Back from the crushed-stone plant. They clear mud and spilled gravel from under their conveyors with shovels, lying down, and want nobody in there any more. They need a remote-controlled tracked mini loader with a front bucket. With the neighbouring plants we can count on about 20 a year, built to order.

Clear height under the belts is 800 mm, with the bucket carried low. The machine changes floors on a goods hoist with a platform 800 mm wide and 1,600 mm long, rated 250 kg. It must lift 50 kg and tip over the 600 mm side of their muck carts. It climbs 10 degree ramps, turns on the spot with a full load, and travels at 1.5 km/h or better.

No exhaust is allowed in the galleries, and site rules hold portable plant to 24 V systems. They want two hours of normal work, then a full recharge within three hours from a 100 V socket. Protection is IP54, in air from 0 to 35 °C, with stones and slurry getting in everywhere.

The operator stands up to 50 m away. The machine must stop if it loses his signal, and a bystander must be able to stop it without reaching near the tracks. People nearby must see what state it is in.

Their workshop is one fitter with a welder, a pillar drill and hand tools, so wearing parts must be ones he can change, with spares from a trade counter. Later they want other tools on the same vehicle, so the bucket gear must come off as one unit.

Price aim: 3 million yen.

For whoever quotes: we have the usual machine builder's shop and contacts, with foundries, moulders, machining, forging, fabrication, sheet work, gear cutting, plating, painting and electrical suppliers all within reach.

**Design reasoning**

**What the gallery and the hoist leave us**

The hoist sets the plan size and the mass, and the belts set the height. Loaded, the machine may weigh up to 300 kg. That is 2.94 kN on the ground, and the drives are sized for it. The hardest cases are a loaded turn on the spot, a stone caught in a track, the load held at full reach, and dragging backwards with the bucket tipped.

**Turning on the spot sizes the drives**

The tracks are 110 mm wide, 590 mm apart, and lie flat for 684 mm. With a friction of 0.8, turning takes 0.8 x 2,940 N x 0.684 m / 4 = 402 Nm, or 682 N at each track. The nine-tooth sprocket has a pitch radius of 103 mm, so that is 70 Nm, and rolling drag adds about 15 Nm. A 10 degree ramp needs only about 41 Nm a side.

A 500 W motor gives 1.6 Nm. Through a 60:1 helical-hypoid reducer at 90% that becomes 86 Nm, and 129 Nm at peak. A worm reducer, at about 65%, would give 62 Nm, so every loaded turn would run the motor beyond its rating. An in-line planetary drive doesn't fit either. From the shaft housing to the centre line there are 198 mm, and motor and brake take 144. The remaining 54 mm is too short for two planetary stages at this torque. So the motors lie lengthwise and the reducers turn the corner.

The sprocket overhangs its bearings. With 6.6 kN on the wheel (5.3 kN of belt pull at the tensioner's stop and 1.3 kN of peak drive), the outer bearing carries 6.6 x 84.5 / 53 = 10.5 kN. It is a roller bearing with a static rating of 27 kN.

**Stones in the tracks**

A rigid tensioner would pass a trapped stone's force straight into belt and bearings. Here a screw sets the tension through a caged die spring. The spring is 102 mm long free and 88 mm caged, so at 184 N/mm it holds 2.6 kN. It yields another 15 mm, to 5.3 kN, before its guide stops it. The idler slides on four flanged bushes whose bolts stay tight. It backs off 30 mm, so that the fitter can work the track over the wheels.

The ball bearings are 6205 and 6204, behind lip seals that run on hardened surfaces. The small carrier roller under the upper run is plain acetal, because it bears little more than the belt's weight.

**One actuator lifts, one tips**

Hydraulics would be strong enough, but need a pump, tank, valves and hoses for about 120 W of output (6.8 kN x 18 mm/s). Two bought 24 V screw actuators do the same work with one cable each. A pair of lift actuators would load the arm evenly, but they need synchronising and cost one unit more. I use one, 48 mm left of centre, with the tilt actuator 48 mm right.

With the arm level, load and loader ask about 670 Nm. The lift lever is then some 195 mm, which gives 1,330 Nm. At the top it shrinks to 130 mm and still gives 880 Nm.

The bucket has to swing 139 degrees. An actuator straight on a bucket crank, with the same 165 mm stroke, would be down to a lever of about 31 mm at both ends, with its rod in the mud. A rocker and short link keep at least about 50 mm, or 340 Nm, and put the rod high on the arm. Back-dragging can load this actuator with an estimated 12 kN; it holds 18 kN.

**An arm of three plates**

Two 6 mm side trusses of S355 stand 200 mm apart over their outer faces. A third plate on the centre line carries one side of the tilt actuator's rear pin. Every pivot has a 20 mm hard-chromed pin. A keeper plate in a slot stops the pin from turning, so the wear goes into the bushes. Those of arm, bucket, rocker and link are wrapped bronze with a flange, in the catalogue size 20 x 23 x 16.5 mm. The fitter can press them out and buy new ones over the counter, where turned bushes would have to come from us. The arm pin also ties the tower's two cheeks together against side loads.

The bucket is a 3 mm shell between 5 mm ends, with a cutting edge of wear steel. A plate closes its heel into a box, and the lugs run on under the floor as skids.

**A hull that stays shut**

The hull is a bent 4 mm tub between 8 mm sides, with a 10 mm rim that carries the loader. The battery stores 25.6 V x 60 Ah = 1,536 Wh, against an estimated mean draw of 600 W. The motor drivers sit on an aluminium plate bedded on the floor, so their heat leaves through the skin. Deck and rear cover close on foam. The deck is aluminium, like the battery's tray and straps: in steel they would add 5.7 kg, and with ballast the machine would weigh some 255 kg, too much for the hoist. The ballast is two steel blocks of 9 kg on the rear wall, either side of isolator and charge socket, each on two M10 bolts. The radio receiver stands outside, in a plastic box, because steel would screen it.

**Stopping without software**

The stop button, the receiver's failsafe relay and the charge socket's interlock lie in series. They feed the contactor, both spring-applied brakes and the drivers' enable inputs. The button is in the back of the radio box, 500 mm up and between the tracks. A three-colour signal tower shows the state.

**Plate and tube at twenty a year**

The price decides this. Castings for arm, hull or wheels would need patterns that 20 machines a year repay slowly. Structural pieces are therefore laser-cut, bent or sawn, then welded, with the pivots reamed in line afterwards. This asks for flat plates, constant thickness and tubes set through holes. Housings, shafts, hubs and rollers are turned. Hull and track frames are S235. Tower, arm, linkage and bucket are S355, and the sprockets are wear plate, which is hard as sold.

**Cables, assembly and service**

Four sealed deck plugs, each coded for one socket, serve lift, tilt, signals and the stop circuit. The lift cable passes under the arm's pivot in a slack bow and hangs in a loop that draws out as the arm rises.

Hull, tower, arm and bucket are welded and painted first. The lift anchor lugs are reamed and tapped on the bare tower base, because the cheeks then cover their axis. Drives go into the hull, followed by frames, wheels, tracks, electrics and ballast. The deck closes before the tower, arm and bucket go on. Six M10 bolts and four plugs release the loader.

**Check against the brief**

- Height: met, 714 mm of 800 at the signal tower.
- Width: met, 709 mm of 800 over the roller bolts.
- Length: met, 1,387 mm of 1,600 with the bucket carried low.
- Mass: to be weighed; 246 kg on paper with ballast, and an estimated 249 with cables, paint and grease, against the hoist's 250.
- Payload: missed with gravel, of which the bucket holds some 21 kg. The actuators manage 50 kg, with 880 Nm at the weakest lift position against at most 670, and 340 Nm at the weakest tilt position against 490 N x 0.15 m = 74 Nm plus the bucket's own weight; stability at full reach to be tested.
- Tipping height: met, the lip clears 670 mm when fully tipped, and the cart's side is 600.
- Speed: met, 46 rpm x 0.648 m = 1.8 km/h, against 1.5.
- Loaded turn: to be tested, motor heat included. At a friction of 0.8 it takes about 70 + 15 = 85 Nm of 86; ground with more grip draws on the peak of 129 Nm.
- Ramp: torque met, 41 Nm of 86 a side; stability to be tested. Loaded, high and facing downhill, I estimate that it would tip at 22 degrees without the ballast, and later with it.
- 24 V system, no exhaust: met, with a battery of 25.6 V nominal.
- Two hours: 2.5 hours on the estimated draw; to be tested. With both tracks at full power it is little over one.
- Recharge: about two hours at 30 A, with an outside charger still to be chosen; to be tested.
- IP54, 0 to 35 °C and 50 m range: to be tested; the transmitter is still to be chosen.
- Stop: to be tested. The circuit covers a lost signal, and the button sits about 250 mm above the tracks. But it lies some 320 mm in from their rear ends, so a reach well clear of them isn't shown; a button at the tail must be looked into before release.
- State lamps: met, three colours between 576 and 699 mm up.
- Fitter's repairs: missed in part. Bearings, pivot bushes, seals and screws are standard, but pins, the idler slides' bushes, sprockets, wheel discs, all rollers and cutting edges must come from us, and the tracks from a track supplier. For these I ask the buyer whether a set of spares with each machine will do, at a higher price.
- Loader off as one unit: met. Radio box, stop button and signal tower come off with it, so another tool needs them again.
- Price: not costed; quotes for 20 a year must first be set against the 3 million yen. Welded plate, bought actuators and the single lift actuator serve it.

Weak spots:

- Without ballast the tail would lift with an estimated 118 kg in the bucket at full reach. The 50 kg would be 42% of that, over the 35% of ISO 14397-1. The ballast sits 777 mm behind the front wheels' axle and the load 561 mm ahead of it, so 18 kg adds 18 x 777 / 561 = 25 kg. The 50 kg is then 35% of 143 kg, with nothing to spare. As the 118 kg is an estimate, only a tipping test can show this; if it falls short, weight must move toward the tail. The ballast also uses nearly all that the hoist's limit leaves. If the scales show over 232 kg without it, the excess must come off elsewhere.
- The bucket holds about 13 litres struck. Gravel fills it well before 50 kg; only a single large block of stone or metal reaches the rating. At 1.6 kg a litre, 50 kg of gravel needs 31 litres, and a bucket that size may need more ballast than the hoist allows. The buyer must therefore say if 21 kg a trip is enough.
- At the lower end switch the arm clears the hull's front edge by only 10 mm. The switch's overrun and the weldments' tolerance have yet to be reckoned against that.
- Battery, drivers and motors lie under a one-piece deck, so the loader must come off to reach them. Its weight, and how one fitter lifts it, must be worked out.

**Bucket too small**

The model that follows lacks the bigger bucket that 50 kg of gravel needs. The buyer's answers on the bucket and the spares, and the place of the stop button, hold up its release.

design.py (build123d, millimetres) builds the pieces and their assembly, and ends with product, the parts list, where each made piece names the folder of its shop programs. Its other words: bodies: what moves as one, the first standing still; joins: how the copies of a body hold; joints: a tree, each at 0 in the pose drawn; stops: copies that meet at the end of a range; loops: pins that close a linkage; couples: gears, screws, belts and cables; rolls: how it runs on the floor; springs: their two ends; cables: drawn only; order: each copy with the way it comes from, and how far; show: about six seconds of the product at work; along: threaded on before the wire is fixed; digs: goes into the ground; carries: the load of its use; yearly: how many are made in a year; spec: the ratings, loads, sizes and flows of such a product; drives: what moves each axis; tools: tool points with their payload. Part 1 of 3:

FILE: design.py
"""Remote-controlled tracked mini loader with a front bucket. The bucket lies toward -y, +x is its left."""
import math
from collections import namedtuple

from build123d import *


SIDES = (1, -1)  # left, right
CLEAR = {3: 3.4, 4: 4.5, 5: 5.5, 6: 6.6, 8: 9, 10: 11}  # clearance holes
PITCH = {3: 0.5, 4: 0.7, 5: 0.8, 6: 1, 8: 1.25, 10: 1.5, 12: 1.5, 16: 1.5, 20: 1.5, 22: 1}
TAP_DRILL = {4: 3.3, 5: 4.2, 6: 5, 8: 6.8, 10: 8.5, 12: 10.5}
SLIP = 0.3  # play of a tube or spigot in a laser-cut hole
FIT = 0.02  # play of a shaft in a hub or a standing bearing ring
PLAY = 0.5  # end play at each side of a pivot, once it is shimmed
# Screws in metal go in with medium threadlocker, which also seals the threads that open into the hull.

# Hull
HULL_X, HULL_FRONT, HULL_REAR, HULL_TOP = 229, -430, 410, 250
HULL_BOTTOM, NOSE_L, NOSE_H = 52, 40, 74  # underside, and the chamfer that clears the rocker's foot
TUB_T, TUB_R, SIDE_T, RIM_T = 4, 6, 8, 10  # walls
INSIDE_X, FLOOR, WALL_TOP = HULL_X - SIDE_T, HULL_BOTTOM + TUB_T, HULL_TOP - RIM_T
BAY_X, BAYS = 205, [(-361, -135), (-95, 130), (200, 385)]  # openings for drivers, battery and drives
BOLT_ROWS, EYE_X = (-381, -115, 150), 163
DECK_X, DECK_FRONT, DECK_REAR, DECK_T = 224, -415, 175, 3
GASKET_T, GASKET_SET = 3, 2  # soft closed-cell foam, free and squeezed down to the washers that lie in it
DECK_TOP = HULL_TOP + GASKET_SET + DECK_T
DECK_SOCKETS = [(x, 112) for x in (60, -60, 20, -20)]  # lift, tilt, signals, stop circuit
COVER_X, COVER_FRONT, COVER_REAR, COVER_TOP, COVER_H, COVER_T = 229, 186, 408, 280, 26, 2
COVER_Y, COVER_SCREW_X, PEG_Z = (COVER_FRONT + COVER_REAR) / 2, 60, 263  # pegs and screws
TAB_X, TAB_L, LEDGE_X, COVER_SCREW_Y = 80, 22, 90, COVER_REAR + 14  # the cover's tab, and the rim's ledge under it
COAMING_X, COAMING_T, COAMING_H, FOAM_T = 226, 5, 24, 6  # rain lip under the cover
COAMING_FRONT, COAMING_REAR = COVER_FRONT + COVER_T + 2, COVER_REAR - COVER_T  # the cover hooks on two pegs in front, and two screws draw it down behind
COAMING_Y, COAMING_HALF = (COAMING_FRONT + COAMING_REAR) / 2, (COAMING_REAR - COAMING_FRONT) / 2
FRONT_BOLT, SIDE_BOLT = (180, 216), (-296, 220)  # (x, z) and (y, z): fixing points of other attachments
ISOLATOR_AT, CHARGE_AT, VENT_AT = (62, 160), (-62, 160), (0, 115)  # (x, z) in the rear wall
BALLAST, BALLAST_X, BALLAST_Z, BALLAST_BOLT = (130, 176, 50), 156, 150, 51  # two blocks on the rear wall; their bolts pass beside the reducers
BALLAST_BOLTS = [(a * BALLAST_X + b * BALLAST_BOLT, BALLAST_Z) for a in SIDES for b in SIDES]
BOSS_D, BOSS_H, BOSS_THREAD = 20, 18, 11  # carry the electrics
BOSS_TOP = FLOOR + BOSS_H

# Rubber track 110 x 72 x 28
TRACK_X, TRACK_W, TRACK_PITCH, TRACK_LINKS, TEETH = 295, 110, 72, 28, 9
WHEEL_R, BELT_T, LUG_H, LUG_W = 97, 14, 14, 38
AXLE_Z = WHEEL_R + BELT_T + LUG_H
PITCH_R = TEETH * TRACK_PITCH / math.tau
DRIVE_Y = (TRACK_LINKS - TEETH) * TRACK_PITCH / 4
IDLER_Y = -DRIVE_Y
CORE_H, HORN_H, HORN_IN, HORN_OUT = 12, 16, 10, 20  # steel cores with two guide horns

# End wheels; places along an axle count from the middle of the track, outward
SPROCKET_T, DISC_T, HUB_D, FLANGE_D, WHEEL_PCD = 15, 8, 70, 110, 90  # behind the wheel covers
DISC_IN = 1.5 * SPROCKET_T
HUB_IN, DRIVE_HUB_OUT, DRIVE_HUB_FACE, IDLER_HUB_OUT = -37, 41, 29, 48
CAP_R, CAP_T, CAP_PCD, CAP_SINK, CAP_THREAD = 93, 3, 61, 9.4, 11
B6204, B6205 = (20, 47, 14), (25, 52, 15)  # bore, outside, width
SEAT_6204, SEAT_6205, HOUSING_SEAT = B6204[1] - 0.02, B6205[1] - 0.02, B6205[1] - 0.01  # N7, and K7 for the drive shaft's ball bearing; the ball bearings have C4 clearance, the NJ 205 has C3
GUIDE_SEAT, HUB_SEAT = B6204[1] - 0.03, B6205[1] - 0.04  # P7 in the guide roller and the idler hub, whose aluminium outgrows the rings when warm
SEAL, ROLLER_SEAL = (30, 52, 7), (25, 47, 7)  # DIN 3760 AS, with a dust lip
IDLER_RING, ROLLER_RING = (25, 30, 17), (20, 25, 12.5)  # hardened inner rings that the seals run on
IDLER_BEARINGS, END_WASHER_T, END_THREAD, AXLE_THREAD = (-29, 18), 4, 20, 25

# Track drive
HOUSING_IN, HOUSING_OUT, HOUSING_D, HOUSING_FLANGE_D, HOUSING_FLANGE_T, HOUSING_PCD = 198, 281, 100, 132, 8, 116
NOSE_D, LABYRINTH = 62, 1  # the housing's nose reaches into the drive hub, with a greased gap round it
PILOT_D, PILOT_H = 70, 2.5  # the reducer's h8 spigot
SHAFT_BEARINGS, SEAL_X = (203, 256), 273  # a 6205, and inside the wheel an NJ 205 of the same size for the track's pull
GROOVE_D, GROOVE_W, CIRCLIP_T = 23.9, 1.3, 1.2  # DIN 471 25
SHAFT_D, SHAFT_IN, SHAFT_OUT = 25, 110, TRACK_X + DRIVE_HUB_FACE - 0.5
JOURNAL_D, COLLAR = SHAFT_D + 0.01, (SHAFT_BEARINGS[1] + B6205[2], HOUSING_OUT + 2 * LABYRINTH)  # k5
HUB_FLOOR = COLLAR[1] - TRACK_X
KEY, KEY_DEPTH, KEYWAY_TO = (8, 7), 4, 15.8  # DIN 6885 A 8 x 7
REDUCER_KEY, HUB_KEY = (155, 50), (303, 36)  # middle and length
REDUCER_W, REDUCER_HUB, REDUCER_PCD, INPUT_OFFSET, REDUCER_NECK, RATIO = 86, 92, 85, 50, 80, 60  # size 50 helical-hypoid reducer
REDUCER_X = HOUSING_IN - REDUCER_W / 2
MOTOR_Y, MOTOR_Z = DRIVE_Y - REDUCER_NECK, AXLE_Z + INPUT_OFFSET
MOTOR_D, MOTOR_L, MOTOR_PCD, MOTOR_SHAFT, BRAKE_L, BRAKE_PCD = 82, 110, 98.4, 14, 34, 64  # NEMA 34 flange

# Track frame, as (y, z)
INNER_T, OUTER_X, OUTER_T = 8, 342, 6
FRAME_X = HULL_X + INNER_T
ROLLER_R, GUIDE_R, CARRIER_R, ROLLER_HALF, GROOVE_HALF, GUIDE_OUT = 45, 57, 34, 42, 24, 51
BEARING_HALF = OUTER_X - TRACK_X - ROLLER_RING[2]  # outer faces of a roller's bearings
ROLLERS = [(170, AXLE_Z - WHEEL_R + ROLLER_R), (25, AXLE_Z - WHEEL_R + ROLLER_R)]  # behind the outer plate
GUIDE, CARRIER = (-96, AXLE_Z - WHEEL_R + GUIDE_R), (60, AXLE_Z + WHEEL_R - CARRIER_R)
AXLES = [*ROLLERS, GUIDE, CARRIER]
FRAME_BOLTS = [(245, 145), (98, 145), (-50, 145)]

# Tensioner. The screw sets the track's tension; a caged spring holds it forward with 2.6 kN, and gives way to a stone in the track
SLIDER_T, SLIDER_FRONT, SLIDER_REAR = 12, -32, 158  # from the idler's axle
IDLER_SEAT_D = B6205[0] + 0.04  # H7/s6 in the slider
TAKE_UP, BACK_OFF, RECOIL = 10, 30, 15  # its travel forward, back to get the track's horns over the wheels, and back against the spring
CLAMP_BOLTS = [(dy, dz) for dy in (54, 118) for dz in (-26, 26)]  # they clamp the guide bushes, and stay tight
GUIDE_D, GUIDE_BORE, GUIDE_L, GUIDE_FLANGE = 14, 8.5, SLIDER_T + PLAY, 2.5
TENSION_X, TENSION_Z, TENSION_L, NUT_H = FRAME_X + 28, AXLE_Z + 50, 190, 8.4
PUSH_Y, PUSH_T, LUG_Y, LUG_T = IDLER_Y + SLIDER_REAR, 12, -35, 15
SPRING_D, SPRING_BORE, SPRING_FREE, SPRING_L = 40, 20, 102, 88  # ISO 10243
SEAT_T, SEAT_THREAD, HOOK_D, HOOK_DEPTH = 12, 20, 6, 8  # the spring's seat is screwed up with a hook spanner, and locked
SPRING_Y = LUG_Y - SPRING_L

# Pivots of the loader, as (y, z)
ARM_PIVOT, LIFT_EYE, TILT_ANCHOR, ROCKER_PIVOT, TILT_EYE, BRACE = (0, 515), (-505, 577), (-110, 420), (-578, 292), (-626, 461), (-432, 378)
LIFT_ANCHOR, BUCKET_PIVOT, ROCKER_FOOT, BUCKET_CRANK = (-100, 300), (-652, 135), (-557, 166), (-639, 195)
LIFT_RANGE, TILT_RANGE = (-9, 59), (-104, 35)
PLATE_T, ROCKER_T, BASE_T = 6, 8, 10
ARM_X, ROCKER_X, LINK_X = 100, 84, 68  # outer faces
PIN_D, PIN_PLAY, PIN_THREAD, PIN_WASHER_T, PIN_PROUD = 20, 0.08, 12, 3, 2
KEEPER_T, KEEPER_SCREWS, SLOT_FLOOR, SLOT_PLAY, PIN_HEAD = 4, [(21, -9), (21, 9)], 6, 0.1, 7  # a keeper plate lies in a slot of each pin
GREASE_D = 3
BUSH_D, BUSH_L, BUSH_FLANGE = 23, 15, 1.5
SHIM_T = 2  # chosen from 0.5 to 3 at assembly, to suit the fork as welded
END_ROOM = BUSH_FLANGE + SHIM_T + PLAY
BUSH_TUBE_D, EYE_TUBE_D, BRACE_D, BRACE_WALL, TIP_BOSS_L, PIN_BOSS_D, PIN_BOSS_T = 32, 32, 27, 3, 15, 38, 8
FORK_X = ARM_X + END_ROOM  # inner faces of the cheeks and outer bucket lugs
CHEEK_X = FORK_X + PLATE_T
ROCKER_HUB_X = ARM_X - PLATE_T - END_ROOM
LINK_HUB_X = ROCKER_X - ROCKER_T - END_ROOM
BRACE_L = 2 * (ARM_X - PLATE_T)

# Actuators: 24 V, 6.8 kN moving; they hold 18 kN, and the tracks can put 12 kN on the tipped bucket's
ACTUATOR_X, EYE_W, ROD_D, GEAR_FROM, GEAR_TO, GEAR_W, MOTOR_OFFSET = 48, 30, 22, 22, 95, 72, 60
EYE_GAP, EYE_R = EYE_W / 2 + 2, 19
LIFT_SHUT, LIFT_STROKE, TILT_SHUT, TILT_STROKE = 453, 236, 401, 165  # eye to eye with the rod in, and stroke: the end switches stop short of the linkage's dead centres
LIFT_TUBE, TILT_TUBE = 398, 333  # from the rear eye to the wiper cap

# Tower
RAIL, RAIL_R, RAIL_FRONT, RAIL_REAR = 25, 3, -398, 172
RAIL_X = CHEEK_X + RAIL / 2
POST_Y, POST_WALL, POST_R, FOOT_SCREWS = 8, 2, 3, (-20, -48)
FOOT_W, STAND_GAP = 30, 3  # the stand's feet stay clear of the cheeks
STAND_X = CHEEK_X + STAND_GAP + FOOT_W / 2
TRAY_Z, TRAY_X, TRAY_FRONT, TRAY_REAR, TRAY_H, TRAY_T = 404, 140, 29, 172, 24, 3
TRAY_TOP = TRAY_Z + TRAY_T
BOX_W, BOX_H, BOX_FRONT, BOX_SEAM, BOX_REAR, BOX_SCREW_X = 175, 125, 40, 76, 115, 55
BOX_Y, BOX_GLAND_Z = (BOX_FRONT + BOX_SEAM) / 2, TRAY_TOP + 42
BOX_GLANDS, STOP_AT, BOX_WALL = (16, -16), (45, 92), 3  # signals and stop circuit; the stop button's (x, z) in the lid
RECEIVER, RECEIVER_Z = (64, 40, 20), TRAY_TOP + 90
LAMP_AT, LAMP_Z, LAMP_D, LAMP_BASE, LAMP_TIER, LAMP_CAP = (-100, 139), 492, 45, 84, 41, 15
LAMP_T, LAMP_HOLE, LAMP_WEB, LAMP_SCREWS = 5, 20.5, 29, [(0, -13), (0, 5)]  # from the lamp's axis
CLIPS, CHEEK_CLIP, CLIP_H = [(-215, 545), (-320, 557)], (10, 400), 8  # cable mounts inside the left top chord and the cheeks

# Bucket: outer skin, as (y, z)
BUCKET_X, SHELL_T, SHELL_R, END_T = 353, 3, 8, 5
BUCKET_TOP, BUCKET_KNEE, BUCKET_HEEL, BUCKET_LIP = (-753, 286), (-688, 148), (-706, 99), (-920, 112)
EDGE_W, EDGE_T, EDGE_LAND, EDGE_BEVEL = 60, 6, 1, 20
TOP_HOLES, TOP_HOLE_D, TOP_HOLE_PITCH, TOP_HOLE_DOWN = 4, 7, 213, 17
HEEL_FLOOR, HEEL_BACK, HEEL_VENT = 55, 25, 22  # a plate closes the heel into a torsion box, from the floor to the back; a hole behind vents and drains it
SKID_H, SKID_TOE, SKID_FROM = 21, 4, 45  # the lugs run on under the floor as skids

# Electrics, as (x, y)
BATTERY, BATTERY_Y, BATTERY_TRAY_T, STRAP_T, PAD_T, PAD_SET = (320, 190, 150), 5, 2, 3, 6, 4
STRAPS_Y, STRAP_X, STRAP_W = (BATTERY_Y - 60, BATTERY_Y + 40), 184, 30
POLE_X, POLE_Y = 120, 78  # from the battery's middle: behind both straps, so that no lead crosses them
BATTERY_Z = BOSS_TOP + BATTERY_TRAY_T
MOUNT_T, DRIVER_T, EAR_T, STUD_WASHER_T = 4, 6, 5, 1.6
MOUNT_TOP, DRIVER_TOP = BOSS_TOP + MOUNT_T, FLOOR + DRIVER_T
DRIVER_STUDS = [(s * 178, y) for y in (-340, -156) for s in SIDES]
BATTERY_BOSSES = [(s * STRAP_X, y) for y in STRAPS_Y for s in SIDES]
POWER_BOSSES = [(s * 86, y) for y in (216, 344) for s in SIDES]
SPACER_L, STANDOFF_D, STANDOFF_L = 110, 4.2, 10
SHELF_Z = MOUNT_TOP + SPACER_L
SHELF_TOP = SHELF_Z + MOUNT_T
Unit = namedtuple("Unit", "size holes places z turn", defaults=[0])
TRACK_DRIVER = Unit((140, 86, 36), [(x, y) for x in (-64, 64) for y in (-30, 30)], [(s * 88, -200) for s in SIDES], DRIVER_TOP)
BRIDGE = Unit((110, 64, 28), [(x, y) for x in (-49, 49) for y in (-22, 22)], [(s * 88, -305) for s in SIDES], DRIVER_TOP)
CONTACTOR = Unit((76, 46, 58), [(-31, 0), (31, 0)], [(0, 270)], MOUNT_TOP)
MAIN_FUSE = Unit((84, 30, 30), [(-36, 0), (36, 0)], [(88, 268)], SHELF_TOP, 90)  # all fuses lie open under the rear cover
FUSE_BLOCK = Unit((136, 56, 32), [(-62, 0), (62, 0)], [(0, 339)], SHELF_TOP)
BOARD, BOARD_AT, BOARD_Z = (140, 100, 1.6), (0, 258), SHELF_Z + STANDOFF_L
BOARD_HOLES = [(x, y) for x in (-65, 65) for y in (-45, 45)]
BOARD_SOCKETS = {"supply": (44, 42), "stop": (-4, 42), "contactor": (-24, 42), "interlock": (-44, 42), "left brake": (62, -12), "right brake": (-62, -12), "tower": (0, -42),
                 "left track": (46, -42), "right track": (-46, -42), "lift": (23, -42), "tilt": (-23, -42)}

# Pins. Each has its keeper on a face at x that looks toward a side, reaches so far in from there, and lies in these pivots, with the way that the keeper points
Pin = namedtuple("Pin", "side x reach pivots")
ARM_PIN = Pin(1, CHEEK_X, 2 * CHEEK_X + PIN_HEAD, {ARM_PIVOT: 265})
PIN_GROOVE_D, PIN_GROOVE_Z = 19, -2 * CHEEK_X - SHIM_T  # DIN 471 20 on the arm pin's right end: shimmed to the cheek, it ties both cheeks together against side loads
ROCKER_PIN = Pin(1, ARM_X + PIN_BOSS_T, 2 * (ARM_X + PIN_BOSS_T) + PIN_PROUD, {ROCKER_PIVOT: 245})
LINK_PIN = Pin(1, ROCKER_X, 2 * ROCKER_X + PIN_PROUD, {ROCKER_FOOT: 100, BUCKET_CRANK: 190})
BUCKET_PINS = [Pin(s, s * CHEEK_X, CHEEK_X - ROCKER_X + ROCKER_T + PIN_PROUD, {BUCKET_PIVOT: 180}) for s in SIDES]
LIFT_EYE_PIN = Pin(1, ARM_X, 2 * ARM_X + PIN_PROUD, {LIFT_EYE: 310})
LIFT_ANCHOR_PIN = Pin(-1, ACTUATOR_X - EYE_GAP - PLATE_T, 2 * (EYE_GAP + PLATE_T) + PIN_PROUD, {LIFT_ANCHOR: 330})
TILT_EYE_PIN = Pin(1, ROCKER_X, 2 * ROCKER_X + PIN_PROUD, {TILT_EYE: 285})
TILT_ANCHOR_PIN = Pin(-1, -ARM_X, 2 * (ARM_X - ACTUATOR_X), {TILT_ANCHOR: 165})
PINS = [ARM_PIN, ROCKER_PIN, LINK_PIN, *BUCKET_PINS, LIFT_EYE_PIN, LIFT_ANCHOR_PIN, TILT_EYE_PIN, TILT_ANCHOR_PIN]
CAPPED_PINS = [ROCKER_PIN, LIFT_EYE_PIN, TILT_EYE_PIN]  # with a washer and a screw on the right end
Grease = namedtuple("Grease", "end z")  # the end that takes the nipple (1: the keeper's), and the cross hole that it feeds
ARM_GREASE, BUCKET_GREASE = Grease(-1, BUSH_L + 6 - ARM_X - CHEEK_X), Grease(1, ARM_X - BUSH_L / 2 - CHEEK_X)  # between the arm's bushes, and in the middle of the bucket's


# Sketches

Wrap = namedtuple("Wrap", "centre radius")


def toward(a, b, distance):
    """The point at a distance from a, on the way to b."""
    return tuple(p + (q - p) * distance / math.dist(a, b) for p, q in zip(a, b))


def polar(radius, degrees):
    return radius * math.cos(math.radians(degrees)), radius * math.sin(math.radians(degrees))


def ring_of(diameter, count=4, start=45):
    return [polar(diameter / 2, start + k * 360 / count) for k in range(count)]


def outline(*corners):
    """A face through corners: (u, v) is sharp, (u, v, r) rounded, and Wrap(centre, r) goes round a boss."""
    nodes = [(Vector(*c.centre), c.radius, 0) if isinstance(c, Wrap) else (Vector(c[0], c[1]), 0, c[2] if len(c) > 2 else 0) for c in corners]
    if sum(a[0].cross(b[0]).Z for a, b in zip(nodes, nodes[1:] + nodes[:1])) < 0:
        nodes.reverse()
    ways = [math.atan2((b - a).Y, (b - a).X) - math.asin((rb - ra) / (b - a).length) for (a, ra, _), (b, rb, _) in zip(nodes, nodes[1:] + nodes[:1])]
    right = lambda way: Vector(math.sin(way), -math.cos(way))
    arcs = []
    for (centre, radius, rounding), come, go in zip(nodes, ways[-1:] + ways[:-1], ways):
        turn = (go - come) % math.tau if radius else (go - come + math.pi) % math.tau - math.pi
        if rounding:
            radius = math.copysign(rounding, turn)
            centre = centre - right(come + turn / 2) * (radius / math.cos(turn / 2))
        arcs.append([centre + right(come + turn * f) * radius for f in (0, 0.5, 1)])
    edges = []
    for arc, following in zip(arcs, arcs[1:] + arcs[:1]):
        if (arc[0] - arc[1]).length > 1e-6:
            edges.append(Edge.make_three_point_arc(*arc))
        if (arc[2] - following[0]).length > 1e-6:
            edges.append(Edge.make_line(arc[2], following[0]))
    return Face(Wire(edges))


def panel(u0, u1, v0, v1, r=0):
    return outline((u0, v0, r), (u1, v0, r), (u1, v1, r), (u0, v1, r))


def strip(points, t, r):
    """The section of bent sheet: one skin runs through the points, the metal lies to its left, r is the inside radius."""
    line = [Vector(*p) for p in points]
    lefts = [Vector(0, 0, 1).cross(b - a).normalized() for a, b in zip(line, line[1:])]
    near, far = [], []
    for p, a, b in zip(line, lefts[:1] + lefts, lefts + lefts[-1:]):
        turn, q = a.cross(b).Z, p + (a + b) * (t / (1 + a.dot(b)))
        radii = (0, 0) if abs(turn) < 1e-9 else (r + t, r) if turn > 0 else (r, r + t)
        near.append((p.X, p.Y, radii[0]))
        far.append((q.X, q.Y, radii[1]))
    return outline(*near, *far[::-1])


def half_section(*corners):
    """The half section of a turned piece, in the XZ plane: (diameter, z), or (diameter, z, chamfer)."""
    points, plain = [], [(c[0] / 2, c[1]) for c in corners]
    for k, c in enumerate(corners):
        points += [toward(plain[k], plain[n % len(plain)], c[2]) for n in (k - 1, k + 1)] if len(c) > 2 else [plain[k]]
    return Plane.XZ * outline(*points)


def drill_depth(d, depth):
    """Full-diameter depth of the tap drill under a thread."""
    return depth + math.ceil(3 * PITCH[d])


def tapped(d, depth, z=0, way=-1, deep=None):
    """Corners of a blind tapped hole from its mouth at z to the drill's point."""
    core, deep = TAP_DRILL[d], deep or drill_depth(d, depth)
    return [(d, z), (d, z + way * depth), (core, z + way * depth), (core, z + way * deep), (0, z + way * (deep + core / 2 / math.tan(math.radians(59))))]


def tapped_hole(d, depth, deep=None):
    with BuildPart() as hole:
        revolve(half_section((0, 0), *tapped(d, depth, deep=deep)), Axis.Z)
    return hole.part


def turned(points, degrees, at=(0, 0)):
    """The points turned about their origin, which then goes to at."""
    c, s = polar(1, degrees)
    return [(at[0] + u * c - v * s, at[1] + u * s + v * c) for u, v in points]


def keeper_holes(size, pivot):
    return turned(KEEPER_SCREWS, size.pivots[pivot], pivot)


def holes(points, d):
    """Round holes through the piece that is being built, along z."""
    with Locations(*[(*p, 0) for p in points]):
        Cylinder(d / 2, 1000, mode=Mode.SUBTRACT)


UP = (Align.CENTER, Align.CENTER, Align.MIN)
DOWN = (Align.CENTER, Align.CENTER, Align.MAX)


def pan(width, length, height, t):
    """A sheet with four flanges bent up at a radius of t, relieved and butted at the corners; its underside is z = 0."""
    x, y, bend, gap = width / 2, length / 2, 2 * t, 0.3
    with BuildPart() as sheet:
        extrude(panel(bend - x, x - bend, bend - y, y - bend), t)
        with Locations(*[(a * (x - bend), b * (y - bend)) for a in SIDES for b in SIDES]):
            Box(2 * t, 2 * t, t, align=UP, mode=Mode.SUBTRACT)
        for turn, out, along in ((0, x, y), (90, y, x), (180, x, y), (270, y, x)):
            wall = Plane.XZ.rotated((0, 0, turn))
            extrude(wall * strip([(out - bend - 1, 0), (out, 0), (out, height)], t, t), along - bend - t, both=True)
            extrude(wall * panel(out - t, out, bend + t, height), along - t - gap, both=True)
    return sheet.part


# Hull

def make_hull_tub():
    """Front wall, floor and rear wall in one sheet; the sketch lies as (y, z)."""
    skin = [(HULL_FRONT, WALL_TOP), (HULL_FRONT, HULL_BOTTOM + NOSE_H), (HULL_FRONT + NOSE_L, HULL_BOTTOM), (HULL_REAR, HULL_BOTTOM), (HULL_REAR, WALL_TOP)]
    front = [(s * FRONT_BOLT[0], FRONT_BOLT[1], 12.5) for s in SIDES]  # for DIN 929 M10
    rear = [(*VENT_AT, 12)] + [(x, z, 28) for x, z in (ISOLATOR_AT, CHARGE_AT)]
    rear += [(x + u, z + v, 4) for x, z in (ISOLATOR_AT, CHARGE_AT) for u, v in ring_of(48)]
    rear += [(x, z, 12.5) for x, z in BALLAST_BOLTS]  # for DIN 929 M10
    with BuildPart() as tub:
        extrude(Plane.YZ * strip(skin, TUB_T, TUB_R), INSIDE_X, both=True)
        for y, openings in ((HULL_FRONT, front), (HULL_REAR, rear)):
            for x, z, d in openings:
                with Locations((x, y, z)):
                    Cylinder(d / 2, 4 * TUB_T, rotation=(90, 0, 0), mode=Mode.SUBTRACT)
    return tub.part


def make_hull_side():
    r = TUB_R + TUB_T
    with BuildPart() as side:
        extrude(outline((HULL_FRONT, WALL_TOP), (HULL_FRONT, HULL_BOTTOM + NOSE_H, r), (HULL_FRONT + NOSE_L, HULL_BOTTOM, r), (HULL_REAR, HULL_BOTTOM, r), (HULL_REAR, WALL_TOP)), SIDE_T)
        holes([(DRIVE_Y, AXLE_Z)], HOUSING_D + SLIP)
        holes([(DRIVE_Y + u, AXLE_Z + v) for u, v in ring_of(HOUSING_PCD)], 8)
        holes(AXLES, CLEAR[10])
        holes([SIDE_BOLT, *FRAME_BOLTS, *[(IDLER_Y + u, AXLE_Z + v) for u, v in CLAMP_BOLTS]], 8)
    return side.part


DECK_BOLTS = [(s * x, y) for x in (EYE_X, RAIL_X) for y in BOLT_ROWS for s in SIDES]


def make_hull_rim():
    """Top frame with the cross members that carry the tower."""
    with BuildPart() as rim:
        extrude(outline((-HULL_X, HULL_FRONT, 2), (HULL_X, HULL_FRONT, 2), (HULL_X, HULL_REAR, 2), (LEDGE_X, HULL_REAR, 6), (LEDGE_X, HULL_REAR + TAB_L, 6),
                        (-LEDGE_X, HULL_REAR + TAB_L, 6), (-LEDGE_X, HULL_REAR, 6), (-HULL_X, HULL_REAR, 2)), RIM_T)
        for front, rear in BAYS:
            extrude(panel(-BAY_X, BAY_X, front, rear, 6), RIM_T, mode=Mode.SUBTRACT)
        holes(DECK_BOLTS, 10)
        holes([(s * COVER_SCREW_X, COVER_SCREW_Y) for s in SIDES], 5)
    return rim.part


def make_rear_coaming():
    """Half of the rain lip round the rear bay; the two halves are butt-welded, and welded to the rim from inside."""
    with BuildPart() as lip:
        extrude(strip([(COAMING_X, 0), (COAMING_X, COAMING_HALF), (-COAMING_X, COAMING_HALF), (-COAMING_X, 0)], COAMING_T, COAMING_T), COAMING_H)
    return lip.part


def make_coaming():
    """The front half, with the threads for the pegs."""
    with BuildPart() as lip:
        add(make_rear_coaming())
        with Locations(*[(s * COVER_SCREW_X, COAMING_HALF, PEG_Z - HULL_TOP) for s in SIDES]):
            Cylinder(5 / 2, 4 * COAMING_T, rotation=(90, 0, 0), mode=Mode.SUBTRACT)
    return lip.part


def make_floor_boss():
    with BuildPart() as boss:
        Cylinder(BOSS_D / 2, BOSS_H, align=UP)
        with Locations((0, 0, BOSS_H)):
            add(tapped_hole(6, BOSS_THREAD), mode=Mode.SUBTRACT)
    return boss.part


def make_ballast_block():
    """Sawn from flat bar; z = 0 on the hull's rear wall."""
    x, y = BALLAST[0] / 2, BALLAST[1] / 2
    with BuildPart() as piece:
        extrude(panel(-x, x, -y, y), BALLAST[2])
        chamfer(piece.edges().group_by(Axis.Z)[-1], 3)
        holes([(s * BALLAST_BOLT, 0) for s in SIDES], CLEAR[10])
    return piece.part


def make_deck():
    with BuildPart() as deck:
        extrude(panel(-DECK_X, DECK_X, DECK_FRONT, DECK_REAR, 5), DECK_T)
        holes(DECK_BOLTS, CLEAR[10])
        holes(DECK_SOCKETS, 20 + SLIP)
    return deck.part


def make_deck_gasket():
    with BuildPart() as gasket:
        extrude(panel(-DECK_X, DECK_X, DECK_FRONT, DECK_REAR, 5), GASKET_T)
        for front, rear in BAYS[:2]:
            extrude(panel(-BAY_X, BAY_X, front, rear, 6), GASKET_T, mode=Mode.SUBTRACT)
        holes(DECK_BOLTS, 20)
    return gasket.part


def make_rear_cover():
    """Drawn roof down, with its front toward +y. The tab lands on the rim when the seal is squeezed by a third."""
    half, tab_z = (COVER_REAR - COVER_FRONT) / 2, COVER_TOP - HULL_TOP - COVER_T
    with BuildPart() as cover:
        add(pan(2 * COVER_X, 2 * half, COVER_H, COVER_T))
        extrude(Plane.XZ.rotated((0, 0, 270)) * strip([(half, COVER_H - 1), (half, tab_z), (half + TAB_L, tab_z)], COVER_T, COVER_T), TAB_X, both=True)
        holes([(s * COVER_SCREW_X, COVER_Y - COVER_SCREW_Y) for s in SIDES], CLEAR[6])
        with Locations(*[(s * COVER_SCREW_X, half, COVER_TOP - PEG_Z) for s in SIDES]):
            Cylinder(CLEAR[5] / 2, 4 * COVER_T, rotation=(90, 0, 0), mode=Mode.SUBTRACT)
    return cover.part


def make_cover_seal():
    x, y = COAMING_X - 1, COAMING_HALF - 1
    with BuildPart() as seal:
        extrude(panel(-x, x, -y, y, 7), FOAM_T)
        extrude(panel(12 - x, x - 12, 12 - y, y - 12, 4), FOAM_T, mode=Mode.SUBTRACT)
    return seal.part


# Track drive; turned pieces lie along z, which points outward

def make_shaft_housing():
    """z is the distance from the robot's middle. The flange is bedded on the hull with flange sealant; the reducer's spigot sits in the H7 recess."""
    seat, width, flange_out, recess = HOUSING_SEAT, B6205[2], HULL_X + HOUSING_FLANGE_T, HOUSING_IN + PILOT_H + 0.5
    with BuildPart() as housing:
        revolve(half_section((seat, recess, 0.5), (PILOT_D + FIT, recess), (PILOT_D + FIT, HOUSING_IN, 0.5), (HOUSING_D, HOUSING_IN, 1), (HOUSING_D, HULL_X), (HOUSING_FLANGE_D, HULL_X, 0.5),
                             (HOUSING_FLANGE_D, flange_out, 1), (NOSE_D, flange_out, 2), (NOSE_D, HOUSING_OUT, 1), (SEAT_6205, HOUSING_OUT, 1), (SEAT_6205, SHAFT_BEARINGS[1]), (46, SHAFT_BEARINGS[1]),
                             (46, SHAFT_BEARINGS[0] + width), (seat, SHAFT_BEARINGS[0] + width)), Axis.Z)
        holes(ring_of(REDUCER_PCD) + ring_of(HOUSING_PCD), CLEAR[8])
    return housing.part


def make_drive_shaft():
    """z is the distance from the robot's middle. Ground; the lip seal runs on the collar, which is induction-hardened. The inner end slides in the reducer, and its thread takes a puller."""
    end, clip = SHAFT_D - FIT, SHAFT_BEARINGS[0] - GROOVE_W
    with BuildPart() as shaft:
        revolve(half_section(*tapped(10, END_THREAD, SHAFT_IN, 1)[::-1], (end, SHAFT_IN, 1), (end, clip), (GROOVE_D, clip), (GROOVE_D, SHAFT_BEARINGS[0]), (JOURNAL_D, SHAFT_BEARINGS[0]),
                             (JOURNAL_D, COLLAR[0]), (SEAL[0], COLLAR[0], 0.5), (SEAL[0], COLLAR[1], 0.5), (end, COLLAR[1]), (end, SHAFT_OUT, 1), *tapped(10, END_THREAD, SHAFT_OUT)), Axis.Z)
        with BuildSketch(Plane.YZ.offset(SHAFT_D / 2 - KEY_DEPTH)):
            for z, length in (REDUCER_KEY, HUB_KEY):
                with Locations((0, z)):
                    SlotOverall(length, KEY[0], rotation=90)
        extrude(amount=KEY[1], mode=Mode.SUBTRACT)
    return shaft.part


CAP_SCREWS = ring_of(CAP_PCD, 3, 0)


def make_drive_hub():
    """Its skirt covers the housing's nose, and centres sprocket, spacer ring and inner disc."""
    skirt = NOSE_D + 2 * LABYRINTH
    with BuildPart() as hub:
        revolve(half_section((SHAFT_D, HUB_FLOOR, 0.5), (skirt, HUB_FLOOR), (skirt, HUB_IN, 0.5), (HUB_D, HUB_IN, 1), (HUB_D, SPROCKET_T / 2), (FLANGE_D, SPROCKET_T / 2, 0.5), (FLANGE_D, DISC_IN, 0.5),
                             (HUB_D, DISC_IN), (HUB_D, DRIVE_HUB_OUT, 0.5), (42, DRIVE_HUB_OUT, 0.5), (42, DRIVE_HUB_FACE), (SHAFT_D, DRIVE_HUB_FACE)), Axis.Z)
        extrude(panel(0, KEYWAY_TO, -KEY[0] / 2, KEY[0] / 2), DRIVE_HUB_OUT, both=True, mode=Mode.SUBTRACT)
        holes(ring_of(WHEEL_PCD), CLEAR[8])
        with Locations(*[(u, v, DRIVE_HUB_OUT) for u, v in CAP_SCREWS]):
            add(tapped_hole(5, CAP_THREAD), mode=Mode.SUBTRACT)
    return hub.part


def make_idler_hub():
    """Packed with grease; a lip seal closes it inboard, and the wheel cover, bedded on sealant, outboard."""
    seat, inner, outer = HUB_SEAT, IDLER_BEARINGS[0] + B6205[2], IDLER_BEARINGS[1]
    with BuildPart() as hub:
        revolve(half_section((seat, HUB_IN, 0.5), (HUB_D, HUB_IN, 1), (HUB_D, -DISC_IN), (FLANGE_D, -DISC_IN, 0.5), (FLANGE_D, DISC_IN, 0.5), (HUB_D, DISC_IN),
                             (HUB_D, IDLER_HUB_OUT, 0.5), (seat, IDLER_HUB_OUT, 0.5), (seat, outer), (46, outer), (46, inner), (seat, inner)), Axis.Z)
        holes(ring_of(WHEEL_PCD), CLEAR[8])
        with Locations(*[(u, v, IDLER_HUB_OUT) for u, v in CAP_SCREWS]):
            add(tapped_hole(5, CAP_THREAD), mode=Mode.SUBTRACT)
    return hub.part


def make_sprocket():
    """Nine teeth for a track of 72 pitch; the cores lie in the gaps."""
    root = WHEEL_R - CORE_H - 1
    gap = outline((root, -10, 4), (root, 10, 4), (WHEEL_R + 2, 16), (WHEEL_R + 2, -16))
    with BuildPart() as sprocket:
        Cylinder(WHEEL_R, SPROCKET_T, align=UP)
        extrude([Rot(0, 0, k * 360 / TEETH) * gap for k in range(TEETH)], SPROCKET_T, mode=Mode.SUBTRACT)
        holes([(0, 0)], HUB_D + SLIP)
        holes(ring_of(WHEEL_PCD), CLEAR[8])
    return sprocket.part


def make_spacer_ring():
    with BuildPart() as ring:
        Cylinder((FLANGE_D + 6) / 2, SPROCKET_T, align=UP)
        holes([(0, 0)], HUB_D + SLIP)
        holes(ring_of(WHEEL_PCD), CLEAR[8])
    return ring.part


def make_wheel_disc():
    """Carries the belt beside the horns. The bolts pass the outer disc and screw into the inner one, which is turned by 45 degrees."""
    with BuildPart() as disc:
        Cylinder(WHEEL_R, DISC_T, align=UP)
        holes([(0, 0)], HUB_D + SLIP)
        holes(ring_of(WHEEL_PCD), CLEAR[8])
        holes(ring_of(WHEEL_PCD, start=0), 8)
        holes(ring_of(142, 8, 22.5), 32)
    return disc.part


def make_wheel_cover():
    with BuildPart() as cover:
        Cylinder(CAP_R, CAP_T, align=UP)
        with Locations(*[(u, v, CAP_T) for u, v in CAP_SCREWS]):
            CounterSinkHole(CLEAR[5] / 2, CAP_SINK / 2, counter_sink_angle=90)  # ISO 7046 M5
    return cover.part


def sleeve(outside, bore, length):
    with BuildPart() as piece:
        revolve(half_section((bore, 0), (outside, 0, 0.3), (outside, length, 0.3), (bore, length)), Axis.Z)
    return piece.part


def washer(outside, bore, t):
    with BuildPart() as piece:
        Cylinder(outside / 2, t, align=UP)
        holes([(0, 0)], bore)
    return piece.part


def make_shaft_sleeve():
    return sleeve(32, 25.5, SHAFT_BEARINGS[1] - SHAFT_BEARINGS[0] - B6205[2])


def make_idler_sleeve():
    return sleeve(32, 25.5, IDLER_BEARINGS[1] - IDLER_BEARINGS[0] - B6205[2])


def make_roller_sleeve():
    return sleeve(27, 20.5, 2 * (BEARING_HALF - B6204[2]))


def make_roller_collar():
    return sleeve(27, 20.5, OUTER_X - TRACK_X - ROLLER_HALF)


def make_end_washer():
    return washer(33, CLEAR[10], END_WASHER_T)


def make_mud_shield():
    return washer(50, CLEAR[10], END_WASHER_T)


# Track frame; plates are sketched as (y, z)

def make_inner_frame_plate():
    with BuildPart() as plate:
        extrude(outline((-384, 78, 35), (-160, 78, 30), (-130, 52, 12), (230, 52, 12), (268, 90, 12), (268, 172, 12), (110, 172, 30), (60, 236, 12), (-35, 236, 12), (-75, 172, 30), (-384, 172, 35)), INNER_T)
        holes(AXLES, B6204[0] + SLIP)
        holes([*FRAME_BOLTS, *[(IDLER_Y + u, AXLE_Z + v) for u, v in CLAMP_BOLTS]], CLEAR[8])
        with BuildSketch():  # guides the head of the idler axle
            with Locations((IDLER_Y + (BACK_OFF - TAKE_UP) / 2, AXLE_Z)):
                SlotCenterToCenter(TAKE_UP + BACK_OFF, 40 + 2 * SLIP)
        extrude(amount=INNER_T, mode=Mode.SUBTRACT)
    return plate.part


def make_outer_frame_plate():
    with BuildPart() as plate:
        extrude(outline((-34, 56, 10), (215, 56, 60), (335, 72, 40), (368, 125, 30), (335, 160, 40), (190, 178, 80), (90, 214, 30), (35, 214, 12), (35, 168, 12),
                        (75, 168, 20), (112, 140, 20), (95, 106, 15), (-34, 106, 10)), OUTER_T)
        holes([*ROLLERS, CARRIER], CLEAR[10])
    return plate.part


def make_tension_lug():
    """Stands on the inner frame plate with its edge at x = 0. The spring bears on its front, the screw's head on its back."""
    at = (TENSION_X - FRAME_X, 0)
    with BuildPart() as lug:
        extrude(outline((0, -22), Wrap(at, 22), (0, 22)), LUG_T)
        holes([at], CLEAR[10])
    return lug.part


def make_push_lug():
    """Stands on the slider with its edge at x = 0, flush with the rear end, where the seam is dressed."""
    at = (TENSION_X - FRAME_X - SLIDER_T, 0)
    with BuildPart() as lug:
        extrude(outline((0, -18), Wrap(at, 15), (0, 18)), PUSH_T)
        holes([at], 10)
    return lug.part


def make_guide_bush():
    """z = 0 on the frame plate; the greased slider runs under the flange."""
    with BuildPart() as bush:
        revolve(half_section((GUIDE_BORE, 0), (GUIDE_D, 0, 0.3), (GUIDE_D, GUIDE_L), (24, GUIDE_L), (24, GUIDE_L + GUIDE_FLANGE, 0.5), (GUIDE_BORE, GUIDE_L + GUIDE_FLANGE)), Axis.Z)
    return bush.part


def make_spring_guide():
    """z = 0 under the spring. The stem meets the tension lug before the spring is overloaded."""
    stem, end, step = SPRING_BORE - 1, SPRING_L - RECOIL, SEAT_THREAD - SEAT_T
    with BuildPart() as guide:
        revolve(half_section((10, -SEAT_T), (SPRING_D, -SEAT_T, 0.5), (SPRING_D, 0), (stem, 0), (stem, end, 1), (CLEAR[10], end), (CLEAR[10], step + 0.2), (10, step)), Axis.Z)
        with Locations(*[(s * SPRING_D / 2, 0, -SEAT_T / 2) for s in SIDES]):
            Cylinder(HOOK_D / 2, 2 * HOOK_DEPTH, rotation=(0, 90, 0), mode=Mode.SUBTRACT)
    return guide.part


def make_idler_slider():
    with BuildPart() as slider:
        extrude(outline(Wrap((0, 0), -SLIDER_FRONT), (24, -45, 20), (SLIDER_REAR, -45, 8), (SLIDER_REAR, 75, 2), (SLIDER_REAR - 22, 75, 8), (SLIDER_REAR - 45, 45, 12), (24, 45, 20)), SLIDER_T)
        holes([(0, 0)], B6205[0])
        with BuildSketch():
            with Locations(*[(u + (TAKE_UP - BACK_OFF) / 2, v) for u, v in CLAMP_BOLTS]):
                SlotCenterToCenter(TAKE_UP + BACK_OFF, GUIDE_D + PLAY)
        extrude(amount=SLIDER_T, mode=Mode.SUBTRACT)
    return slider.part


def make_idler_axle():
    """Ground, pressed through the slider from behind, and drawn against it by the end bolt; z = 0 under the head."""
    d, end = B6205[0] - FIT, TRACK_X + IDLER_BEARINGS[1] + B6205[2] - 0.5 - FRAME_X
    with BuildPart() as axle:
        revolve(half_section((0, -7), (40, -7, 0.5), (40, 0), (IDLER_SEAT_D, 0), (IDLER_SEAT_D, SLIDER_T - 1), (d, SLIDER_T), (d, end, 1), *tapped(10, END_THREAD, end)), Axis.Z)
    return axle.part


def stub_axle(shoulder, end):
    """z is the distance from the robot's middle."""
    d, start = B6204[0] - FIT, HULL_X + 0.5
    with BuildPart() as axle:
        revolve(half_section(*tapped(10, AXLE_THREAD, start, 1)[::-1], (d, start, 0.5), (d, FRAME_X), (28, FRAME_X, 0.3), (28, shoulder, 0.3), (d, shoulder), (d, end, 1), *tapped(10, AXLE_THREAD, end)), Axis.Z)
    return axle.part


def make_roller_axle():
    """Ends short, so that its bolt clamps the bearings' inner rings."""
    return stub_axle(TRACK_X - BEARING_HALF - ROLLER_RING[2], OUTER_X - 0.5)


def make_carrier_axle():
    """The outer plate is clamped on its end, and the roller keeps its end play."""
    return stub_axle(TRACK_X - ROLLER_HALF, OUTER_X)


def roller(radius, seat, mouth):
    """Two rims that run on the belt, with a groove for the horns between them. Packed with grease; each seat takes a bearing and a lip seal."""
    floor, waist = BEARING_HALF - B6204[2], 2 * (radius - HORN_H - 1)
    with BuildPart() as wheel:
        revolve(half_section((seat, -ROLLER_HALF, 0.5), (2 * radius, -ROLLER_HALF, 2), (2 * radius, -GROOVE_HALF), (waist, -GROOVE_HALF), (waist, GROOVE_HALF), (2 * radius, GROOVE_HALF),
                             *mouth, (seat, floor), (40, floor), (40, -floor), (seat, -floor)), Axis.Z)
    return wheel.part


def make_track_roller():
    return roller(ROLLER_R, SEAT_6204, [(2 * ROLLER_R, ROLLER_HALF, 2), (SEAT_6204, ROLLER_HALF, 0.5)])


SPANNER_HOLES, SPANNER_D, SPANNER_DEPTH = ring_of(76, 2, 150), 10, 6


def make_guide_roller():
    with BuildPart() as wheel:
        add(roller(GUIDE_R, GUIDE_SEAT, [(2 * GUIDE_R, GUIDE_OUT, 2), (52, GUIDE_OUT, 0.5), (52, ROLLER_HALF), (GUIDE_SEAT, ROLLER_HALF, 0.5)]))
        with Locations(*[(u, v, GUIDE_OUT) for u, v in SPANNER_HOLES]):
            Hole(SPANNER_D / 2, SPANNER_DEPTH)
    return wheel.part


def make_carrier_roller():
    half, bore, waist = ROLLER_HALF - PLAY, B6204[0] + 0.2, 2 * (CARRIER_R - HORN_H - 1)
    with BuildPart() as wheel:
        revolve(half_section((bore, -half, 0.5), (2 * CARRIER_R, -half, 2), (2 * CARRIER_R, -GROOVE_HALF), (waist, -GROOVE_HALF), (waist, GROOVE_HALF), (2 * CARRIER_R, GROOVE_HALF),
                             (2 * CARRIER_R, half, 2), (bore, half, 0.5)), Axis.Z)
    return wheel.part


# Tower

def make_base_rail():
    """Its round edges leave grooves for the seams to the cheek, which are dressed flush."""
    with BuildPart() as rail:
        extrude(Plane.XZ.offset(-RAIL_REAR) * panel(-RAIL / 2, RAIL / 2, 0, RAIL, RAIL_R), RAIL_REAR - RAIL_FRONT)
        holes([(0, y) for y in BOLT_ROWS], CLEAR[10])
        holes([(0, y) for y in FOOT_SCREWS], 8)
    return rail.part


def make_tower_cheek():
    with BuildPart() as cheek:
        extrude(outline((-165, DECK_TOP), (28, DECK_TOP), Wrap(ARM_PIVOT, 28), (-58, 385, 20), (-122, 372, 20), (-165, DECK_TOP + RAIL, 10)), PLATE_T)
        holes([ARM_PIVOT], PIN_D)
    return cheek.part


def with_keepers(plate, *points):
    """A plate with the M6 threads of its keepers."""
    with BuildPart() as piece:
        add(plate)
        holes(points, 6)
    return piece.part


def make_left_tower_cheek():
    return with_keepers(make_tower_cheek(), *keeper_holes(ARM_PIN, ARM_PIVOT))


def make_tower_base():
    with BuildPart() as base:
        extrude(panel(-FORK_X, FORK_X, -160, 20), BASE_T)
        extrude(panel(-75, 0, -125, -15, 15), BASE_T, mode=Mode.SUBTRACT)
    return base.part


def make_anchor_lug():
    foot = DECK_TOP + BASE_T
    with BuildPart() as lug:
        extrude(outline((LIFT_ANCHOR[0] - 25, foot), (LIFT_ANCHOR[0] + 75, foot), Wrap(LIFT_ANCHOR, 20)), PLATE_T)
        holes([LIFT_ANCHOR], PIN_D)
        holes(keeper_holes(LIFT_ANCHOR_PIN, LIFT_ANCHOR), 6)
    return lug.part


FOOT_TOP, BEARER_Z, BEARER_REAR = DECK_TOP + RAIL + PLATE_T, TRAY_Z - RAIL / 2, TRAY_REAR - 10
POST_L, BEARER_L = BEARER_Z - FOOT_TOP, BEARER_REAR - POST_Y


def mitred_tube(length):
    """Square tube from z = 0, mitred so that its +x side is the long one."""
    with BuildPart() as piece:
        with BuildSketch():
            RectangleRounded(RAIL, RAIL, POST_R)
            RectangleRounded(RAIL - 2 * POST_WALL, RAIL - 2 * POST_WALL, POST_R - POST_WALL, mode=Mode.SUBTRACT)
        extrude(amount=length + RAIL)
        split(bisect_by=Plane((0, 0, length), z_dir=(-1, 0, 1)), keep=Keep.BOTTOM)
    return piece.part


def make_stand_post():
    return mitred_tube(POST_L)


def make_stand_bearer():
    return mitred_tube(BEARER_L)

def make_stand_foot():
    """x = 0 under the post. The left one; the right one is turned over. The holes take up the weldments' tolerance."""
    with BuildPart() as foot:
        extrude(panel(-FOOT_W / 2, FOOT_W / 2, FOOT_SCREWS[1] - 14, POST_Y + 19, 3), PLATE_T)
        holes([(RAIL_X - STAND_X, y) for y in FOOT_SCREWS], 10)
    return foot.part


TRAY_Y = (TRAY_FRONT + TRAY_REAR) / 2


def make_tray():
    with BuildPart() as tray:
        add(pan(2 * TRAY_X, TRAY_REAR - TRAY_FRONT, TRAY_H, TRAY_T))
        holes([(s * BOX_SCREW_X, BOX_Y - TRAY_Y) for s in SIDES] + [(LAMP_AT[0] + u, LAMP_AT[1] + v - TRAY_Y) for u, v in LAMP_SCREWS], CLEAR[5])
        holes([(x, BOX_Y - TRAY_Y) for x in BOX_GLANDS], 24)  # room for the box's glands
    return tray.part


def make_lamp_bracket():
    height = LAMP_Z - TRAY_TOP
    with BuildPart() as bracket:
        extrude(Plane.YZ * strip([(-22, 0), (LAMP_WEB, 0), (LAMP_WEB, height), (-22, height)], LAMP_T, 1.5 * LAMP_T), LAMP_D / 2, both=True)
        with Locations(*LAMP_SCREWS):
            Cylinder(5 / 2, LAMP_T, align=UP, mode=Mode.SUBTRACT)
        with Locations((0, 0, height)):
            Cylinder(LAMP_HOLE / 2, LAMP_T, align=DOWN, mode=Mode.SUBTRACT)
    return bracket.part


# Arm, rocker and link

ARM_BACK = [(-110, 386, 60), (-62, 402, 60), Wrap(ARM_PIVOT, 24), Wrap(LIFT_EYE, 25)]
ARM_WINDOW = [(-70, 503, 6), (-468, 556, 8), (-408, 398, 8), (-152, 442, 40)]


def arm_truss():
    """One truss: top chord, lower chord, strut and front leg. The lower chord arches over the hull's front edge."""
    with BuildPart() as side:
        extrude(outline(*ARM_BACK, (-635, 330, 200), Wrap(BUCKET_PIVOT, 24), (-592, 215, 100), (-537, 271, 100), (-452, 349, 60)), PLATE_T)
        extrude(outline(*ARM_WINDOW), PLATE_T, mode=Mode.SUBTRACT)
        extrude(outline((-510, 520, 3), (-572, 318, 8), (-462, 388, 8)), PLATE_T, mode=Mode.SUBTRACT)
        holes([ARM_PIVOT, BUCKET_PIVOT], BUSH_TUBE_D + SLIP)
        holes([LIFT_EYE, TILT_ANCHOR], EYE_TUBE_D + SLIP)
        holes([ROCKER_PIVOT], PIN_D)
    return side.part


def make_arm_side():
    return with_keepers(arm_truss(), *keeper_holes(TILT_ANCHOR_PIN, TILT_ANCHOR))


def make_left_arm_side():
    return with_keepers(arm_truss(), *keeper_holes(LIFT_EYE_PIN, LIFT_EYE))


def make_pin_boss():
    """Widens the right seat of the rocker pin, which is the most loaded."""
    return washer(PIN_BOSS_D, PIN_D, PIN_BOSS_T)


def make_keeper_boss():
    """Widens the left seat of the rocker pin, and carries its keeper"""
    with BuildPart() as boss:
        extrude(outline(Wrap((0, 0), PIN_BOSS_D / 2), (31, -18, 6), (31, 18, 6)), PIN_BOSS_T)
        holes([(0, 0)], PIN_D)
        holes(KEEPER_SCREWS, 6)
    return boss.part


def make_arm_middle():
    with BuildPart() as middle:
        extrude(outline(*ARM_BACK, (-502, 545, 20), Wrap(BRACE, 22)), PLATE_T)
        extrude(outline(*ARM_WINDOW), PLATE_T, mode=Mode.SUBTRACT)
        holes([ARM_PIVOT], BUSH_TUBE_D + SLIP)
        holes([LIFT_EYE, TILT_ANCHOR], EYE_TUBE_D + SLIP)
        holes([BRACE], BRACE_D + SLIP)
    return middle.part


def tube(outside, bore, length, nipple=None):
    """From z = 0; nipple: the z of an M6 hole for a grease nipple, toward +x."""
    with BuildPart() as piece:
        Cylinder(outside / 2, length, align=UP)
        holes([(0, 0)], bore)
        if nipple:
            with Locations(Plane.YZ.location * Pos(0, nipple)):
                Cylinder(6 / 2, outside, align=UP, mode=Mode.SUBTRACT)
    return piece.part


def make_pivot_tube():
    return tube(BUSH_TUBE_D, BUSH_D, 2 * ARM_X)


def make_tip_boss():
    return tube(BUSH_TUBE_D, BUSH_D, TIP_BOSS_L)


def make_brace_tube():
    return tube(BRACE_D, BRACE_D - 2 * BRACE_WALL, BRACE_L)


def make_long_top_tube():
    return tube(EYE_TUBE_D, PIN_D, ARM_X + ACTUATOR_X - EYE_GAP)


def make_eye_boss():
    """Beside the lift rod's eye, and on both sides of the tilt actuator's rear eye."""
    return tube(EYE_TUBE_D, PIN_D, ARM_X - ACTUATOR_X - EYE_GAP)


def make_rocker_plate():
    with BuildPart() as plate:
        extrude(outline(Wrap(TILT_EYE, 22), Wrap(ROCKER_PIVOT, 31), Wrap(ROCKER_FOOT, 20), Wrap(ROCKER_PIVOT, 31)), ROCKER_T)
        holes([TILT_EYE], EYE_TUBE_D + SLIP)
        holes([ROCKER_PIVOT], BUSH_TUBE_D + SLIP)
        holes([ROCKER_FOOT], PIN_D)
    return plate.part


def make_left_rocker_plate():
    return with_keepers(make_rocker_plate(), *keeper_holes(TILT_EYE_PIN, TILT_EYE), *keeper_holes(LINK_PIN, ROCKER_FOOT))


def make_rocker_hub():
    return tube(BUSH_TUBE_D, BUSH_D, 2 * ROCKER_HUB_X, ROCKER_HUB_X)


def make_long_rocker_tube():
    return tube(EYE_TUBE_D, PIN_D, ROCKER_X + ACTUATOR_X - EYE_GAP)


def make_short_rocker_tube():
    return tube(EYE_TUBE_D, PIN_D, ROCKER_X - ACTUATOR_X - EYE_GAP)


def make_link_plate():
    with BuildPart() as plate:
        extrude(outline(Wrap(ROCKER_FOOT, 23), Wrap(BUCKET_CRANK, 23)), PLATE_T)
        holes([ROCKER_FOOT, BUCKET_CRANK], BUSH_TUBE_D + SLIP)
    return plate.part


def make_link_tube():
    return tube(BUSH_TUBE_D, BUSH_D, 2 * LINK_HUB_X, LINK_HUB_X)


def make_bush():
    """A catalogue bush of wrapped bronze. z = 0 under the flange; pressed into a 23 H7 bore, which closes its own bore to 20 H9."""
    d, bore = BUSH_D + 0.06, PIN_D + 0.05
    with BuildPart() as bush:
        revolve(half_section((bore, -BUSH_L, 0.3), (d, -BUSH_L, 0.5), (d, 0), (30, 0), (30, BUSH_FLANGE, 0.3), (bore, BUSH_FLANGE, 0.5)), Axis.Z)
    return bush.part


def pin(size, grease=None):
    """From bar that is sold quenched and tempered; ground and hard-chromed. z = 0 on the face that carries the keeper, whose slot lies toward +x."""
    d, low = PIN_D - PIN_PLAY, -size.reach
    with BuildPart() as piece:
        revolve(half_section((0, low), (d, low, 1), (d, PIN_HEAD, 1), (0, PIN_HEAD)), Axis.Z)
        extrude(Plane.XZ * panel(SLOT_FLOOR, PIN_D, -SLOT_PLAY, KEEPER_T + SLOT_PLAY), PIN_D, both=True, mode=Mode.SUBTRACT)
        if grease:
            with Locations(Pos(0, 0, PIN_HEAD) if grease.end > 0 else hanging(0, 0, low)):
                add(tapped_hole(6, PIN_THREAD, grease_depth(size, grease)), mode=Mode.SUBTRACT)
            with Locations(Plane.YZ.location * Pos(0, grease.z)):
                Cylinder(GREASE_D / 2, PIN_D, align=UP, mode=Mode.SUBTRACT)
        elif size in CAPPED_PINS:
            with Locations(hanging(0, 0, low)):
                add(tapped_hole(6, PIN_THREAD), mode=Mode.SUBTRACT)
    return piece.part


def grease_depth(size, grease):
    """The nipple's hole is drilled just past the cross hole."""
    return (PIN_HEAD - grease.z if grease.end > 0 else size.reach + grease.z) + GREASE_D


def make_arm_pin():
    with BuildPart() as piece:
        add(pin(ARM_PIN, ARM_GREASE))
        revolve(Plane.XZ * panel(PIN_GROOVE_D / 2, PIN_D / 2, PIN_GROOVE_Z - GROOVE_W, PIN_GROOVE_Z), Axis.Z, mode=Mode.SUBTRACT)
    return piece.part


def make_rocker_pin():
    return pin(ROCKER_PIN)


def make_link_pin():
    return pin(LINK_PIN)


def make_bucket_pin():
    return pin(BUCKET_PINS[0], BUCKET_GREASE)


def make_lift_eye_pin():
    return pin(LIFT_EYE_PIN)


def make_lift_anchor_pin():
    return pin(LIFT_ANCHOR_PIN)


def make_tilt_eye_pin():
    return pin(TILT_EYE_PIN)


def make_tilt_anchor_pin():
    return pin(TILT_ANCHOR_PIN)


def make_pin_keeper():
    """Keeps a pin from turning and from walking out; the pin's axis is the origin."""
    with BuildPart() as keeper:
        extrude(panel(SLOT_FLOOR + SLOT_PLAY, 29, -17, 17, 4), KEEPER_T)
        holes(KEEPER_SCREWS, CLEAR[6])
    return keeper.part


def make_pin_washer():
    return washer(26, CLEAR[6], PIN_WASHER_T)


# Bucket

SHELL_X, EDGE_BACK, SKIN_R = BUCKET_X - END_T, toward(BUCKET_LIP, BUCKET_HEEL, EDGE_W), SHELL_R + SHELL_T


def on_skin(a, b, distance):
    """On the outer skin, in the middle of its width, at a distance from a on the way to b."""
    return Plane((0, *toward(a, b, distance)), x_dir=(1, 0, 0), z_dir=(0, a[1] - b[1], b[0] - a[0]))


def make_bucket_shell():
    with BuildPart() as shell:
        extrude(Plane.YZ * strip([EDGE_BACK, BUCKET_HEEL, BUCKET_KNEE, BUCKET_TOP], SHELL_T, SHELL_R), SHELL_X, both=True)
        with Locations(on_skin(BUCKET_TOP, BUCKET_KNEE, TOP_HOLE_DOWN)), GridLocations(TOP_HOLE_PITCH, 1, TOP_HOLES, 1):
            Cylinder(TOP_HOLE_D / 2, 4 * SHELL_T, mode=Mode.SUBTRACT)
        with Locations(on_skin(BUCKET_HEEL, BUCKET_KNEE, HEEL_VENT)):
            Cylinder(6 / 2, 4 * SHELL_T, mode=Mode.SUBTRACT)
    return shell.part


def make_bucket_end():
    with BuildPart() as end:
        extrude(outline(BUCKET_LIP, (*BUCKET_HEEL, SKIN_R), (*BUCKET_KNEE, SKIN_R), BUCKET_TOP, (-758, 284), (-852, 196, 150), (-921, 120, 3)), END_T)
    return end.part


def make_cutting_edge():
    """The lip lies along x at y = 0; bevelled on top."""
    run = (EDGE_T - EDGE_LAND) / math.tan(math.radians(EDGE_BEVEL))
    with BuildPart() as edge:
        extrude(Plane.YZ * outline((0, 0), (EDGE_W, 0), (EDGE_W, EDGE_T), (run, EDGE_T), (0, EDGE_LAND)), SHELL_X, both=True)
    return edge.part
